**Project kick-off: butterfly magnetic maze board**

Nurseries and parents ask us for a quiet table toy that trains hand control and colour sorting and has no loose pieces to lose. We will make a magnetic maze board in the shape of a butterfly. Coloured beads are shut inside a maze, and children draw them along from outside with hand-held magnets. It is for children from three years, and two play at once.

Targets:

- **Volume:** 30,000 a year.
- **Cost:** €5 ex factory, with no more than €30,000 of tooling.
- **Size:** at least 250 mm wide, so that two pairs of hands have room. At most 310 mm each way for the shop shelf, and 20 mm thick with the magnets stowed.
- **Mass:** at most 650 g, so that a three-year-old can carry it.
- **Play:** at least 16 beads in four colours. Each child has a goal that holds half the beads, and a magnet that reaches it.
- **Magnets:** each stays attached to the toy and stows within its outline. Any cord has at most 300 mm free, by our safety rule.
- **Pull:** 90 N on anything that a child can grip, edges included, must free nothing.
- **Swallowing:** no hand piece may fit whole into the small-parts cylinder (31.7 mm bore, 57 mm at its deepest). A magnet with a flux index of 50 kG²mm² or more must never come free.
- **Pressing:** 70 N through the end of a hand magnet, or 200 N from a leaning hand, must not trap a bead.
- **Environment:** dry, indoors, on a table or floor. It is not washed.

Processes and suppliers are open. Please come back with a layout, the reasons for it, and a verdict on each target.

# The design

**What a three-year-old will do to it**

The brief gives three load cases: a 90 N pull on any edge, cap, cord or magnet; 70 N from a magnet's end over the widest opening; and a 200 N lean. The beads are small parts, so the enclosure is a safety part too.

**Beads, lanes and thickness**

1. **Bead: a bought 7 mm soft steel ball, painted.** It weighs 1.4 g (180 mm³ x 7.85 mg/mm³), or 0.014 N. Soft steel keeps little magnetism, so the beads don't clump. A 10 mm ball needs a 12 mm channel. With 4 mm walls that is a 16 mm pitch against 13 mm, and about a fifth fewer lanes. Twenty of them also weigh 54 g more (2.7 g each), which takes most of the 75 g that I have to spare under the mass limit. I take 7 mm balls, five in each of four colours.

2. **Channels 9 mm wide and 8 mm deep, in a 12 mm board.** The bead has 2 mm of side play and 1 mm of headroom, over a 4 mm floor. Lanes in which beads could pass would be about 15 mm wide. With 4 mm walls that is a 19 mm pitch against 13 mm, and about a third fewer lanes. Instead, two blind branches of 34 mm hold four beads each, and a bay over 20 mm wide in each lower wing lets beads pass.

3. **Board: one piece of routed MDF.** A mould for a 280 mm board would, in my judgement, take most of the tooling money. A wall layer cut right through and glued to a backing needs a second sheet, and its long tongues must be held in place during gluing. Routing needs no mould. Dry use lets the channels and edges stay bare; only the face is painted.

4. **Two goals, 36 mm across, one in each upper wing.** Ten beads side by side need a 27 mm circle, so half the set fits easily. Each pocket is 0.5 mm deeper than the channels and takes a 0.5 mm blue card disc, so beads roll in without a step.

**A window that a magnet works through and a finger mustn't lift**

5. **Cover: 2 mm clear rigid PVC.** The worst press is 70 N in the middle of a goal. Plate stiffness is 3,000 x 2³ / (12 x 0.86) = 2,300 N·mm, so the sheet sinks 70 x 18² / (16π x 2,300) = 0.2 mm with its rim held, or about 0.5 mm if merely supported. Both are under the 1 mm of headroom. A 1 mm sheet sinks eight times as far and pins the bead. Acrylic may crack under a cutting die, and polycarbonate costs more.

6. **Glue and caps together.** The two caps on either side of the head stand 179 mm apart, with nothing but glue between them. Without the glue, I estimate that some 23 N there would open a gap as big as a bead. Clear elastic glue on all the wall tops closes the edge, and seven caps clamp the sheet.

7. **Caps drawn down by screws from the back.** A snap pin would suit only one sheet thickness. Here a 2.2 x 13 mm screw enters the cap's boss by 6 mm. The boss stops 0.5 mm above its seat, so the cap always squeezes the cover. A square neck in a square hole stops it turning. The screw heads lie 0.2 mm below the back, so the board lies flat. With 90 N on a cap, a bare head would put 10 MPa on the MDF (90 N / 9 mm²), close to what it bears. A 6 mm steel washer under each head brings that to 4 MPa (90 N / 22.5 mm²).

**A magnet strong enough to be dangerous**

8. **Magnet: a ferrite rod, 6.5 x 12 mm.** It stands 1.5 mm proud, so its pole touches the cover, 3 mm above a resting bead. I estimate a lift of 0.05 N, over three times the bead's weight, and a flux index of about 90. A ferrite rod thin enough to stay under 50 would hardly lift a bead, so this one must be locked in.

9. **Hand piece: an ABS wand, 8.5 x 77 mm.** It is longer than the small-parts cylinder is deep. Beech would need about 2 mm of wall round the magnet, so a 10.6 mm wand. Its slot, 11.1 mm deep, would leave under 1 mm of board. ABS works with 0.95 mm. The nose is hot-staked into a 0.4 mm groove in the magnet. At 90 N the lip bears 90 / (π x 6.1 x 0.4) = 12 MPa, without counting the glue.

10. **Tether and slot.** A 2 mm polyester cord has a 4.5 mm knot behind a 2.4 mm hole at each end: inside the wand's tail, and in a pocket in the board's back with 4 mm of MDF to the edge. At 90 N the bare knot would put 8 MPa on that MDF, so it pulls on a washer like the screws', which lies against a flat wall and brings the pressure to 4 MPa. A brass eyelet lines the tail where the cord flexes. Each wand slides under the cover into a slot 10 mm wide and 9 mm deep, with 3 mm of floor. An 8.5 mm wall separates it from the channel alongside. The child draws it out by the cord.

**Making it, 30,000 a year**

- **Board:** drill, pocket and edge the back on a router, turn over, rout the face and cut out; drill the cord holes in a jig; roller-paint the face. This asks for flat floors and round inside corners.
- **Cover:** one stroke of a steel-rule die for outline and holes. The die may leave the outline sharp, so both its edges are scraped back 0.3 mm and checked before the cover goes on, at the price of one more operation.
- **Goal discs:** steel-rule die, 0.5 mm smaller across than the pocket.
- **Caps:** straight-pull injection mould, parted under the head.
- **Wands:** one mould for both colours, with a core pin from each end and 0.5° of draft in the long bore.
- **Bought:** balls, tapping screws, washers, grooved magnets, eyelets and cord.

**Closing it in the right order**

1. Vacuum the board and run a gauge ball through the maze.
2. Glue in the goal discs.
3. Count in twenty beads, none in the wand slots.
4. Roll glue onto the wall tops; the beads lie 1 mm lower and stay dry. Lay on the cover.
5. Set the seven caps, turn the toy over, lay a washer in each seat and drive the screws.
6. Glue an eyelet into each wand, thread and knot the cord, then glue and stake the magnet.
7. Thread each cord through the board's edge and a washer, knot it, and glue knot and washer into the pocket.
8. Tow a bead with each wand, then pull-test samples.

**Check against the brief**

- **Size:** met; 280 x 279 x 17 mm, against 250 to 310 mm and 20 mm thick.
- **Mass:** met; 575 g of the 650 g allowed.
- **Beads and goals:** met; 20 beads in four colours, where 16 are asked, and ten fit in each goal.
- **Reach:** met. An upright wand at its own goal's gate needs about 230 mm of cord, and the shorter cord has 265 mm.
- **Cords:** met; about 265 and 280 mm free, under the 300 mm limit.
- **Stowing:** met with the toy level; each wand lies wholly in its slot. Nothing latches it there, so it can slide out when the toy is tipped. A steel stop that the magnet clings to must be added at each slot's closed end.
- **Small parts:** met for the wands, at 77 mm; even the cylinder's diagonal is only √(57² + 31.7²) = 65 mm.
- **Pressing:** met by calculation. A 50 cm² palm at 200 N puts about 41 N on a goal, less than the 70 N case, and the board rests on its whole back.
- **90 N pull:** missed at the cover's edge, where the bond may tear and let beads out. The caps, cords and wands are to be pull-tested.
- **Magnets locked in:** to be tested.
- **Volume:** to be tested; it hangs on the router's time per board.
- **Environment:** met; bare MDF suits dry indoor use.
- **Quiet:** not shown; the steel beads rattle when the board is carried, so the noise must be measured on a sample.
- **Cost and tooling:** not costed; both sums must be worked out against €5 and €30,000 before release. The routed board, die-cut sheets, shared wand mould and mostly standard bought parts serve the aim.

**Trade-offs, and what must change**

- With 90 N at the cover's edge I estimate about 1 MPa in the bond, near the surface strength of MDF. More screwed caps must hold the rim, so that no bead escapes if the bond tears, and channels may have to move to make room. How many caps, where, and which channels give way is still to be worked out.
- At the far goal's gate, and at the top of the far antenna's channel, an upright wand would need about 290 mm of cord or more, so it must lean there. At the top of the near antenna's channel it needs about 275 mm, which is more than the shorter cord has.
- The glued cover can't be opened for repair.

The model that follows still lacks the added caps and the wands' steel stops. I won't release it until it has them.

design.py (build123d, millimetres) builds the pieces and their assembly, and ends with product, the parts list, where each made piece names the folder of its shop programs. Its other words: bodies: what moves as one, the first standing still; joins: how the copies of a body hold; joints: a tree, each at 0 in the pose drawn; after: joints that move first; loose: taken away before the rest moves; rattles: tumbles in a closed room; cables: drawn only; order: each copy with the way it comes from, and how far; show: about six seconds of the product at work; set: formed after fitting; slack: loose by nature, but captive; yearly: how many are made in a year; spec: the ratings, loads, sizes and flows of such a product; turn: leaves its place by turning.

FILE: design.py
"""Butterfly magnetic bead maze: a routed board, twenty iron beads under a clear cover, two magnet wands on cords."""
from math import atan, cos, degrees, radians, sin, sqrt, tan

from build123d import *


# Board. Y runs up the spine from the lower edge; rows (x, y, r) are corners with their radii, on the right half.
BOARD_T, BACK_BREAK = 12, 0.8
TAIL, HEAD = (0, 9.5, 9), (0, 254.5, 38)
WINGS = [(12.5, 24.5, 5), (36.5, -1, 51), (75, 0.5, 42), (116, 32, 60), (107, 88, 96), (89, 115.5, 5), (154, 148, 82), (129, 244.5, 45)]
ANTENNA = [(89, 247, 5), (94.5, 262.5, 17), (91, 278.5, 13), (77.5, 278.5, 7), (70, 274.5, 12), (49.5, 270, 65), (21.5, 244, 5)]

# Maze, by the centre lines of its channels: down the spine, then out through the right wing.
CHANNEL_W, CHANNEL_DEPTH = 9, 8  # a bead lies 3 below the magnet's pole, which lifts over three times its weight from there
WAVE = [(37.5, 239.5), (26.5, 226.5, 21), (0, 238.5, 23)]
SPINE_TOP = (0, 235)
BROW_END, BROW_TOP = (55, 202), (0, 218.5)
ANCHOR_END, ANCHOR_BOTTOM = (25.5, 43.5), (0, 35)
FLUKE = [ANCHOR_END, (19.5, 56.5), (16, 71)]
RIB = [(17.5, 96.5), (32.5, 144), (17, 192)]
FORK = [(20.5, 187), (33.5, 196.5)]
LINK = [(29, 168), (48, 173)]
LADDER = [(52.5, 101), (55, 127), (65, 156)]
UPPER_RUNG = [(47, 147), (57.5, 139.5, 16), (73, 139.5)]
LOWER_RUNG = [(43.5, 121.5), (54, 121, 30), (63.5, 118.5)]
HOOK = [(46, 17), (33, 27)]
RIM = [(101.5, 67.5, 62), (69.5, 121, 19), (127, 157.5, 57), (126, 206.5, 51), (112, 231, 27), (77, 234)]
CURL_AT, CURL_R, CURL_ARC = (65, 243), 14.5, 274  # the C in the antenna
CROSS_X, CROSS_RIGHT_Y, CROSS_LEFT_Y = 30, 125.5, 161.5  # the two cross passages are not mirrored
BRANCH_X, BRANCH_L = 15.5, 34
GOAL_AT, GOAL_D, RING_R, GATE_L, GATE_ANGLE = (76.5, 186), 36, 31, 30, 42
DISC_D, DISC_T = GOAL_D - 0.5, 0.5

# Wand slot, with the hairpin channel round it and the bay beside it.
SLOT_END, SLOT_ANGLE, SLOT_W, SLOT_DEPTH, SLOT_RUN = (47.5, 84), 28, 10, 9, 92
HAIRPIN_R, HAIRPIN_IN, HAIRPIN_OUT = 18, 67.5, 60.5
BAY_TOP, BAY_W, BAY_EDGE, BAY_R = 22, 20, (96, 56), 4.5

# Cover: laminated to all wall tops, and clamped by seven caps that screws draw down from the back.
COVER_T, COVER_BREAK, COVER_HOLE_W, COVER_HOLE_R = 2, 0.3, 5.2, 1
TAIL_CAP, WING_CAPS = (0, 23), [(93.5, 27), (98.5, 127.5), (89.5, 243)]
CAP_D, CAP_H, DOME_R, CAP_EDGE_R = 10.5, 3, 9, 1.5
NECK_W, NECK_R, NECK_L, NECK_TURN = 4.8, 0.8, 1.5, 45  # the square neck keeps the cap from turning
BOSS_D, BOSS_L, BOSS_BREAK, DRAFT = 4.6, 5, 0.3, 0.5
PILOT_D, PILOT_L, PILOT_BREAK = 1.7, 6.8, 0.35
SCREW_D, SCREW_L, SCREW_HEAD_D, SCREW_HEAD_H = 2.2, 13, 4.2, 1.8  # ISO 7049 pan-head tapping screw
SCREW_HOLE_D, SEAT_D, HEAD_SINK, BOSS_SINK = 2.5, 5, 2, 3.5  # the boss ends 0.5 above its seat's floor, so the cap squeezes the cover
WASHER_D, WASHER_HOLE_D, WASHER_T, WASHER_SEAT_D = 6, 2.7, 0.5, 6.5  # ISO 7089 for M2.5; spreads the pull of screws and cords on the MDF

# Wands, cords and beads.
WAND_D, WAND_L, NOSE_R, TAIL_BREAK = 8.5, 77, 0.6, 0.3
BORE_D, TAIL_WALL, LIP_L = 5.9, 5, 2
MAGNET_D, MAGNET_PROUD, MAGNET_EDGE = 6.5, 1.5, 0.2
MAGNET_L, MAGNET_BORE_D = 12, 6.6  # glue seat for a ground 6.5 x 12 ferrite rod
GROOVE_DEPTH, GROOVE_R = 0.4, 1  # round the magnet, just inside the wand's nose
EYELET_HEAD_D, EYELET_HEAD_H = 4.5, 0.8
EYELET_D, EYELET_L, EYELET_SEAT_D, EYELET_SEAT_L = 3, 3, 3.1, 3.5  # glue seat for a DIN 7340 eyelet
CORD_D, BEAD_D = 2, 7
KNOT_D, CORD_HOLE_D = 4.5, 2.4
POCKET_AT, POCKET_L, POCKET_W, POCKET_R, POCKET_DEPTH = (73, 9.5), 6, 9, 1.5, 8.5  # for a knot and its washer, in the board's back
CORD_Z, CORD_HEADING, CORD_HOLE_L = 5, -62, 8  # from the pocket out through the lower edge
CORD_FINISH = "#c4122c fabric"

# Where the loose things lie: each wand's tail and heading, the beads.
RED_AT, RED_HEADING, GREEN_AT, GREEN_HEADING = (-154, 47.5), 78, (142.5, 29), 85
RED_CORD = [(-77, -9, -95), (-81, -20, -125), (-96, -29, -170), (-134, -33, -165), (-150, -44, -140), (-162, -48, 180),
            (-170, -40, 85), (-162, -24, 50), (-147, -15, 10), (-129, -12, 25), (-117, 6, 90), (-125, 19, 150), (-147, 30, 145)]
GREEN_CORD = [(86, 0.5, -15), (97, -6, -45), (111, -27, -55), (127, -48, -40), (146, -56, 0), (161, -48, 60), (168, -19, 85),
              (162, -9, 155), (147, -4, 150), (140, 10, 85), (148, 27, 60), (156, 39, 0), (167, 30, -85), (155, 17, -170)]
RED_BEADS = [(19, 231), (-22, 185), (-32, 134), (-31, 78.5), (-17.5, 64)]
YELLOW_BEADS = [(4, 218.5), (-82.5, 185.5), (-68, 85), (17, 65.5), (18.5, 39.5)]
GREEN_BEADS = [(30.5, 233.5), (37.5, 211.5), (-63, 188), (-53.5, 101), (-34.5, 96)]
BLUE_BEADS = [(-111, 227), (3, 236), (54.5, 202.5), (-72.5, 178.5), (-16.5, 71.5)]


def mirrored(rows):
    """The same rows on the left half, in reverse order."""
    return [(-x, *rest) for x, *rest in reversed(rows)]


def toward(start, angle, length):
    return start[0] + length * cos(radians(angle)), start[1] + length * sin(radians(angle))


def by_slot(across, down):
    """A place measured from the closed end of the right wand slot."""
    return toward(toward(SLOT_END, SLOT_ANGLE, across), SLOT_ANGLE - 90, down)


OUTLINE = [TAIL, *WINGS, *ANTENNA, HEAD, *mirrored(WINGS + ANTENNA)]
FASTENERS = [TAIL_CAP, *WING_CAPS, *mirrored(WING_CAPS)]
GOALS = [GOAL_AT, *mirrored([GOAL_AT])]
GOAL_DEPTH = CHANNEL_DEPTH + DISC_T
BAY = [by_slot(HAIRPIN_R, HAIRPIN_OUT), BAY_EDGE, by_slot(HAIRPIN_R + BAY_W, BAY_TOP), by_slot(HAIRPIN_R, BAY_TOP)]
POCKETS = [*mirrored([POCKET_AT]), POCKET_AT]
CORD_HEADINGS = (180 - CORD_HEADING, CORD_HEADING)
CORD_HOLES = [Plane((x, y, CORD_Z), z_dir=(*toward((0, 0), heading, 1), 0)) for (x, y), heading in zip(POCKETS, CORD_HEADINGS)]
FLOOR_Z = BOARD_T - CHANNEL_DEPTH
COVER_Z = BOARD_T + COVER_T
MAGNET_Z = WAND_L + MAGNET_PROUD - MAGNET_L
ON_BASE, HANGING = (Align.CENTER, Align.CENTER, Align.MIN), (Align.CENTER, Align.CENTER, Align.MAX)


def rounded(rows, close=False):
    corners = rows if close else rows[1:-1]
    return FilletPolyline([row[:2] for row in rows], radius=[row[2] for row in corners], close=close)


def channel(centre_line, width=CHANNEL_W):
    """The plan of a round-ended groove."""
    with BuildSketch() as plan:
        make_face(Wire(centre_line.edges()).offset_2d(width / 2).edges())
    return plan.sketch


def rim(part, diameter, z):
    """The round edge of that diameter at that height."""
    return part.edges().filter_by(GeomType.CIRCLE).filter_by(lambda e: abs(2 * e.radius - diameter) + abs(e.arc_center.Z - z) < 0.01)


def butterfly():
    with BuildSketch() as plan:
        with BuildLine():
            rounded(OUTLINE, close=True)
        make_face()
    return plan.sketch


def maze():
    wing_lines = [
        ThreePointArc(FLUKE), ThreePointArc(RIB), Line(FORK), Line(LINK),
        CenterArc(GOAL_AT, RING_R, 180, 270), Line(GOAL_AT, toward(GOAL_AT, GATE_ANGLE, GATE_L)),
        ThreePointArc(LADDER), rounded(UPPER_RUNG), rounded(LOWER_RUNG),
        Line(by_slot(-HAIRPIN_R, HAIRPIN_IN), by_slot(-HAIRPIN_R, 0)) + CenterArc(SLOT_END, HAIRPIN_R, SLOT_ANGLE, 180)
        + Line(by_slot(HAIRPIN_R, 0), BAY[0]),
        ThreePointArc(by_slot(-HAIRPIN_R, HAIRPIN_IN), *HOOK),
        rounded([BAY[0], *RIM]), CenterArc(CURL_AT, CURL_R, -CURL_ARC / 2, CURL_ARC)]
    body_lines = [
        Line(ANCHOR_BOTTOM, SPINE_TOP), rounded(WAVE + mirrored(WAVE[:-1])),
        ThreePointArc(BROW_END, BROW_TOP, *mirrored([BROW_END])),
        ThreePointArc(ANCHOR_END, ANCHOR_BOTTOM, *mirrored([ANCHOR_END]))]
    for side, y in ((1, CROSS_RIGHT_Y), (-1, CROSS_LEFT_Y)):
        body_lines += [Line((0, y), (side * CROSS_X, y)), Line((side * BRANCH_X, y), (side * BRANCH_X, y + side * BRANCH_L))]
    with BuildSketch() as plan:
        add([channel(line) for line in wing_lines])
        Polygon(*BAY, align=None)
        fillet(plan.vertices().sort_by_distance(by_slot(HAIRPIN_R + BAY_W / 2, BAY_TOP))[:2], BAY_R)
        mirror(about=Plane.YZ)
        add([channel(line) for line in body_lines])
    return plan.sketch


def wand_slots():
    slot = channel(Line(SLOT_END, by_slot(0, SLOT_RUN)), SLOT_W)
    with BuildSketch() as plan:
        add(slot)
        mirror(about=Plane.YZ)
    return plan.sketch


def make_board():
    outline, channels, slots = butterfly(), maze(), wand_slots()
    face = Plane.XY.offset(BOARD_T)
    with BuildPart() as board:
        extrude(outline, BOARD_T, dir=(0, 0, 1))
        chamfer(board.edges().group_by(Axis.Z)[0], BACK_BREAK)
        for plan, depth in ((channels, CHANNEL_DEPTH), (slots, SLOT_DEPTH)):
            extrude(face * plan, depth, dir=(0, 0, -1), mode=Mode.SUBTRACT)
        with Locations(face):
            with Locations(*GOALS):
                Hole(GOAL_D / 2, GOAL_DEPTH)  # deeper by the disc, so that the beads roll in
            with Locations(*FASTENERS):
                Hole(SEAT_D / 2, BOSS_SINK)
        with Locations(*FASTENERS):
            Hole(SCREW_HOLE_D / 2)
            Hole(WASHER_SEAT_D / 2, HEAD_SINK + WASHER_T)  # the heads lie below the back, so that the board lies flat
        with BuildSketch():
            for place, heading in zip(POCKETS, CORD_HEADINGS):
                with Locations(place):
                    RectangleRounded(POCKET_L, POCKET_W, POCKET_R, rotation=heading)  # a flat wall across the cord
        extrude(amount=POCKET_DEPTH, mode=Mode.SUBTRACT)
        with Locations(*CORD_HOLES):
            Cylinder(CORD_HOLE_D / 2, CORD_HOLE_L, align=ON_BASE, mode=Mode.SUBTRACT)
    return board.part


def make_cover():
    outline = butterfly()
    with BuildPart() as cover:
        with BuildSketch():
            add(outline)
        extrude(amount=COVER_T)
        for end in (0, -1):
            chamfer(cover.edges().group_by(Axis.Z)[end], COVER_BREAK)  # the die may leave them sharp
        with BuildSketch():
            with Locations(*FASTENERS):
                RectangleRounded(COVER_HOLE_W, COVER_HOLE_W, COVER_HOLE_R, rotation=NECK_TURN)
        extrude(amount=COVER_T, mode=Mode.SUBTRACT)
    return cover.part


def make_goal_disc():
    with BuildPart() as disc:
        Cylinder(DISC_D / 2, DISC_T, align=ON_BASE)
    return disc.part


def make_cap_pin():
    """Origin under the domed head. The square neck lies in the cover, and the boss below it takes the screw."""
    with BuildPart() as pin:
        with BuildSketch(Plane.XZ) as head:
            with Locations((0, CAP_H - DOME_R)):
                Circle(DOME_R)
            Rectangle(CAP_D / 2, 2 * CAP_H, align=Align.MIN, mode=Mode.INTERSECT)
            fillet(head.vertices().sort_by(Axis.Y)[-2], CAP_EDGE_R)
        revolve(axis=Axis.Z)
        with BuildSketch():
            RectangleRounded(NECK_W, NECK_W, NECK_R, rotation=NECK_TURN)
        extrude(amount=-NECK_L)
        with BuildSketch():
            Circle(BOSS_D / 2)
        extrude(amount=-BOSS_L, taper=DRAFT)
        chamfer(pin.edges().sort_by(Axis.Z)[0], BOSS_BREAK)
        with Locations((0, 0, -BOSS_L)):
            Hole(PILOT_D / 2, PILOT_L)
        chamfer(rim(pin, PILOT_D, -BOSS_L), PILOT_BREAK)
    return pin.part


def make_screw():
    with BuildPart() as screw:
        Cylinder(SCREW_HEAD_D / 2, SCREW_HEAD_H, align=ON_BASE)
        fillet(screw.edges().sort_by(Axis.Z)[-1], SCREW_HEAD_H / 2)
        Cylinder(SCREW_D / 2, SCREW_L, align=HANGING)
    return screw.part


def make_washer():
    with BuildPart() as washer:
        Cylinder(WASHER_D / 2, WASHER_T, align=ON_BASE)
        Hole(WASHER_HOLE_D / 2)
    return washer.part


def wand_tube(length):
    """The wand as moulded, tail at z = 0: the knot drops in from the open tip and bears on the tail's wall; the magnet stands on a ledge."""
    with BuildPart() as tube:
        Cylinder(WAND_D / 2, length, align=ON_BASE)
        chamfer(tube.edges().sort_by(Axis.Z)[0], TAIL_BREAK)
        with BuildSketch(Plane.XY.offset(MAGNET_Z)):
            Circle(BORE_D / 2)
        extrude(amount=TAIL_WALL - MAGNET_Z, taper=DRAFT, mode=Mode.SUBTRACT)
        with Locations((0, 0, length)):
            Hole(MAGNET_BORE_D / 2, length - MAGNET_Z)
        Hole(CORD_HOLE_D / 2, TAIL_WALL)
        Hole(EYELET_SEAT_D / 2, EYELET_SEAT_L)
    return tube.part


def make_wand():
    """Its nose is hot-staked into the magnet's groove, so that the magnet is locked in whatever the glue does."""
    tube, magnet = wand_tube(WAND_L), make_magnet()
    with BuildPart() as wand:
        add(tube)
        fillet(rim(wand, WAND_D, WAND_L), NOSE_R)
        with Locations((0, 0, WAND_L)):
            Cylinder(MAGNET_BORE_D / 2, LIP_L, align=HANGING)
        with Locations((0, 0, MAGNET_Z)):
            add(magnet, mode=Mode.SUBTRACT)
    return wand.part


def make_magnet():
    with BuildPart() as magnet:  # magnetised along its axis
        Cylinder(MAGNET_D / 2, MAGNET_L, align=ON_BASE)
        chamfer(magnet.edges().filter_by(GeomType.CIRCLE), MAGNET_EDGE)
        with Locations((0, 0, MAGNET_L - MAGNET_PROUD - LIP_L / 2)):
            Torus(MAGNET_D / 2 - GROOVE_DEPTH + GROOVE_R, GROOVE_R, mode=Mode.SUBTRACT)
    return magnet.part


def make_knot():
    """A stopper knot at each end of a cord, drawn tight and sealed with glue."""
    with BuildPart() as knot:
        Sphere(KNOT_D / 2)
    return knot.part


def make_eyelet():
    """Its rolled brass rim stands on the wand's tail, where the cord flexes; it bears none of the cord's pull."""
    with BuildPart() as eyelet:
        Cylinder(EYELET_HEAD_D / 2, EYELET_HEAD_H, align=HANGING)
        Cylinder(EYELET_D / 2, EYELET_L, align=ON_BASE)
        Hole(CORD_HOLE_D / 2)
        fillet(eyelet.faces().sort_by(Axis.Z)[0].edges(), EYELET_HEAD_H / 2)
    return eyelet.part


def make_bead():
    with BuildPart() as bead:
        Sphere(BEAD_D / 2)
    return bead.part


def lying(tail, heading):
    return Pos(*tail, WAND_D / 2) * Rot(Z=heading) * Rot(Y=90)


def swing(place, tip, pointing):
    """The one turn of the hand that takes a lying wand's tip to a new place and direction: centre, axis, angle."""
    start, heading = (place * Pos(0, 0, WAND_L + MAGNET_PROUD)).position, place.z_axis.direction
    chord = Vector(tip) - start
    axis = chord.cross(Vector(pointing) - heading).normalized()
    before, after = (way - axis * way.dot(axis) for way in (heading, Vector(pointing)))
    axis *= 1 if before.cross(after).dot(axis) > 0 else -1
    angle = before.get_angle(after)
    return start + chord / 2 + axis.cross(chord) / (2 * tan(radians(angle / 2))), axis, angle


def cord(hole, slack, body, place):
    """From the knot in the board, out through its edge and over the table, to the knot in a wand."""
    way = [("board", (hole * Pos(0, 0, z)).position, hole.z_dir) for z in (BOARD_KNOT_Z, CORD_HOLE_L)]
    way += [("board", (x, y, CORD_D / 2), (*toward((0, 0), heading, 1), 0)) for x, y, heading in slack]
    way += [(body, (place * Pos(0, 0, z)).position, place.z_axis.direction) for z in (-EYELET_HEAD_H, WAND_KNOT_Z)]
    return {"d": CORD_D, "finish": CORD_FINISH, "through": way}


RED, GREEN = lying(RED_AT, RED_HEADING), lying(GREEN_AT, GREEN_HEADING)
BEAD_Z = FLOOR_Z + BEAD_D / 2
KNOT_BACK = sqrt(KNOT_D**2 - CORD_HOLE_D**2) / 2  # from a knot's middle to the rim of the hole that stops it
WAND_KNOT_Z = TAIL_WALL + KNOT_BACK
BOARD_WASHER_Z = POCKET_L / 2 - WASHER_T
BOARD_KNOT_Z = BOARD_WASHER_Z - sqrt(KNOT_D**2 - WASHER_HOLE_D**2) / 2

if __name__ == "__main__":
    disc, pin, screw, washer, bead = make_goal_disc(), make_cap_pin(), make_screw(), make_washer(), make_bead()
    wand, magnet, knot, eyelet = make_wand(), make_magnet(), make_knot(), make_eyelet()
    assembly = Compound(children=[
        Pos(0, 0, 0) * make_board(),  # Board-1
        *[Pos(x, y, BOARD_T - GOAL_DEPTH) * disc for x, y in GOALS],  # Goal disc
        Pos(0, 0, BOARD_T) * make_cover(),  # Cover-1
        *[Pos(x, y, COVER_Z) * pin for x, y in FASTENERS],  # Cap pin
        *[Pos(x, y, HEAD_SINK) * washer for x, y in FASTENERS],  # Washer
        *[Pos(x, y, HEAD_SINK) * Rot(X=180) * screw for x, y in FASTENERS],  # Screw
        *[Pos(x, y, BEAD_Z) * bead for x, y in RED_BEADS],  # Red bead
        *[Pos(x, y, BEAD_Z) * bead for x, y in YELLOW_BEADS],  # Yellow bead
        *[Pos(x, y, BEAD_Z) * bead for x, y in GREEN_BEADS],  # Green bead
        *[Pos(x, y, BEAD_Z) * bead for x, y in BLUE_BEADS],  # Blue bead
        RED * wand,  # Red wand-1
        GREEN * wand,  # Green wand-1
        *[place * Pos(0, 0, MAGNET_Z) * magnet for place in (RED, GREEN)],  # Magnet
        *[place * eyelet for place in (RED, GREEN)],  # Eyelet
        *[place * Pos(0, 0, WAND_KNOT_Z) * knot for place in (RED, GREEN)],  # Cord knot
        *[hole.location * Pos(0, 0, BOARD_WASHER_Z) * washer for hole in CORD_HOLES],  # Washer
        *[hole.location * Pos(0, 0, BOARD_KNOT_Z) * knot for hole in CORD_HOLES],  # Cord knot
    ])

# In play the green wand stands on the cover, lifts a bead against it and tows it down the spine; the red one is parked in its slot.
(PICK_X, PICK_Y), HEADROOM = YELLOW_BEADS[0], CHANNEL_DEPTH - BEAD_D
PICK_R, PICK_ANGLE = (PICK_X**2 + HEADROOM**2) / (2 * HEADROOM), 2 * degrees(atan(HEADROOM / PICK_X))
PLAY_AT, PLAY_AXIS, PLAY_ANGLE = swing(GREEN, (0, PICK_Y, COVER_Z), (0, 0, -1))
TOW = PICK_Y - ANCHOR_BOTTOM[1] + (CHANNEL_W - BEAD_D) / 2
PARK_FROM, INTO_SLOT = 140, (*toward((0, 0), 90 - SLOT_ANGLE, 1), 0)
PARK_AT, PARK_AXIS, PARK_ANGLE = swing(RED, (*mirrored([by_slot(0, PARK_FROM)])[0], BOARD_T - SLOT_DEPTH + WAND_D / 2), INTO_SLOT)
PARK_RUN = PARK_FROM + sqrt(SLOT_W**2 - MAGNET_D**2) / 2

BEAD_FINISH = {"Red": "#a3202e", "Yellow": "#e0a526", "Green": "#17553c", "Blue": "#1c3480"}
product = {
    "name": "Butterfly magnetic bead maze",
    "yearly": 30000,
    "pieces": {
        # Only the board's face is pink: its outer edge and back are bare MDF like the channels
        "Board": {"folder": "board", "material": "MDF", "finish": "#c42462 paint", "inside": "MDF"},
        "Cover": {"folder": "cover", "material": "PVC", "finish": "clear"},
        "Goal disc": {"folder": "goal_disc", "material": "card", "finish": "#0c2a78 card"},
        "Cap pin": {"folder": "cap_pin", "material": "ABS", "finish": "#f0e4c8 plastic"},
        "Screw": {"bought": f"TAPPING {SCREW_D}x{SCREW_L}", "finish": "zinc steel"},
        "Washer": {"bought": "steel washer ISO 7089 for M2.5", "material": "steel", "finish": "zinc steel"},
        "Red wand": {"folder": "wand", "material": "ABS", "finish": "#cc2440 plastic", "set": True},
        "Green wand": {"folder": "wand", "material": "ABS", "finish": "#087a4a plastic", "set": True},
        "Magnet": {"bought": f"grooved ferrite rod magnet {MAGNET_D} x {MAGNET_L}", "material": "ferrite", "finish": "black paint", "grams": 1.9},
        "Eyelet": {"bought": f"brass eyelet DIN 7340 B {EYELET_D} x {EYELET_L}", "material": "brass C260", "finish": "brass"},
        # The knots are the two ends of each bought cord, not parts of their own
        "Cord knot": {"bought": "knot of the 2 mm braided cord", "material": "polyester cord", "finish": CORD_FINISH},
        # The beads are unhardened low-carbon balls, bought painted, which keep no magnetism
        **{f"{colour} bead": {"bought": f"BALL {BEAD_D}", "material": "cold-heading steel C10C", "finish": f"{shade} paint", "rattles": True}
           for colour, shade in BEAD_FINISH.items()},
    },

    "bodies": {"board": ["Board-1"], "bead": ["Yellow bead-1"],
               "red wand": ["Red wand-1", "Magnet-1", "Cord knot-1", "Eyelet-1"],
               "green wand": ["Green wand-1", "Magnet-2", "Cord knot-2", "Eyelet-2"]},
    # Clear elastic acrylic glue is rolled onto the wall tops: the caps alone would let a finger lift the cover between them
    "joins": [["Cover-1", "Board-1", "glue"],
              *[[copy, "Board-1", "glue"] for copy in ("Goal disc-1", "Goal disc-2", "Washer-8", "Washer-9")],
              ["Cord knot-3", "Washer-8", "glue"], ["Cord knot-4", "Washer-9", "glue"],
              *[join for k, wand in ((1, "Red wand-1"), (2, "Green wand-1"))
                for join in ([f"Magnet-{k}", wand, "glue"], [wand, f"Magnet-{k}", "stake"], [f"Eyelet-{k}", wand, "glue"])]],
    # A wand is free in the hand as far as its cord reaches; each of the first two joints is one of its paths
    "joints": [
        {"name": "play", "type": "turn-slide", "on": "board", "moves": "green wand", "at": PLAY_AT, "axis": [0, -1, 0], "about": PLAY_AXIS,
         "range": {"slide": [0, TOW], "turn": [0, PLAY_ANGLE]}, "loose": True},
        {"name": "park", "type": "turn-slide", "on": "board", "moves": "red wand", "at": PARK_AT, "axis": INTO_SLOT, "about": PARK_AXIS,
         "range": {"slide": [0, PARK_RUN], "turn": [0, PARK_ANGLE]}, "loose": True, "after": {"park.turn": PARK_ANGLE}},
        # Every bead is captive and rolls through the whole maze; this one's turn is its jump to the magnet, its slide the tow
        {"name": "bead", "type": "turn-slide", "on": "board", "moves": "bead", "at": [PICK_X, PICK_Y, BEAD_Z + PICK_R], "axis": [0, -1, 0], "about": [0, 1, 0],
         "range": {"slide": [0, TOW], "turn": [0, PICK_ANGLE]}, "slack": True, "after": {"bead.turn": PICK_ANGLE}}],
    "cables": [cord(CORD_HOLES[0], RED_CORD, "red wand", RED), cord(CORD_HOLES[1], GREEN_CORD, "green wand", GREEN)],

    "order": [
        {"put": ["Board-1"]},
        {"put": ["Goal disc-1", "Goal disc-2"], "from": [0, 0, 1], "travel": 20},
        {"put": [f"{colour} bead-{k}" for colour in BEAD_FINISH for k in range(1, 6)], "from": [0, 0, 1], "travel": 20},
        {"put": ["Cover-1"], "from": [0, 0, 1], "travel": 20},
        {"put": [f"Cap pin-{k}" for k in range(1, 8)], "from": [0, 0, 1], "travel": 25},
        {"put": [f"Washer-{k}" for k in range(1, 8)], "from": [0, 0, -1], "travel": 20},
        {"put": [f"Screw-{k}" for k in range(1, 8)], "from": [0, 0, -1], "travel": 20},
        *[step for k, wand, place in ((1, "Red wand", RED), (2, "Green wand", GREEN)) for step in (
            {"group": wand.lower(), "steps": [
                {"put": [f"{wand}-1"]},
                {"put": [f"Eyelet-{k}"], "from": -place.z_axis.direction, "travel": 10},
                {"put": [f"Cord knot-{k}"], "from": place.z_axis.direction, "travel": WAND_L},
                {"put": [f"Magnet-{k}"], "from": place.z_axis.direction, "travel": 15}]},
            {"put": [f"@{wand.lower()}"], "from": [0, 0, 1], "travel": 30})],
        *[step for k, hole in enumerate(CORD_HOLES) for step in (
            {"group": f"cord end {k + 1}", "steps": [
                {"put": [f"Washer-{k + 8}"]},
                {"put": [f"Cord knot-{k + 3}"], "from": -hole.z_dir, "travel": 10}]},
            {"put": [f"@cord end {k + 1}"], "from": [0, 0, -1], "travel": 15})]],
    # Loads of a moment: the 90 N pull of toy tests, a wand's tip pressed over a goal, a hand that leans on the middle.
    "spec": {"size": [None, None, COVER_Z + CAP_H], "grams": 575, "loads": [
        {"on": "Cap pin-1", "newtons": 90, "way": [0, 0, 1]},
        {"on": "Cover-1", "newtons": 90, "way": [0, 0, 1], "at": [0, 248, COVER_Z]},
        {"on": "Cover-1", "newtons": 90, "way": [0, 0, 1], "at": [138, 190, COVER_Z]},
        {"on": "Cord knot-4", "newtons": 90, "way": CORD_HOLES[1].z_dir},
        {"on": "Cord knot-2", "newtons": 90, "way": -GREEN.z_axis.direction},
        {"on": "Magnet-2", "newtons": 90, "way": GREEN.z_axis.direction},
        {"on": "Cover-1", "newtons": 70, "way": [0, 0, -1], "at": [*GOAL_AT, COVER_Z]},
        {"on": "Cover-1", "newtons": 200, "way": [0, 0, -1], "at": [0, CROSS_LEFT_Y, COVER_Z]}]},
    "show": [{"move": {"play.turn": PLAY_ANGLE}, "seconds": 1.2},
             {"move": {"bead.turn": PICK_ANGLE}, "seconds": 0.3},
             {"move": {"play.slide": TOW, "bead.slide": TOW}, "seconds": 2.5},
             {"move": {"park.turn": PARK_ANGLE}, "seconds": 1},
             {"move": {"park.slide": PARK_RUN}, "seconds": 1}],
}
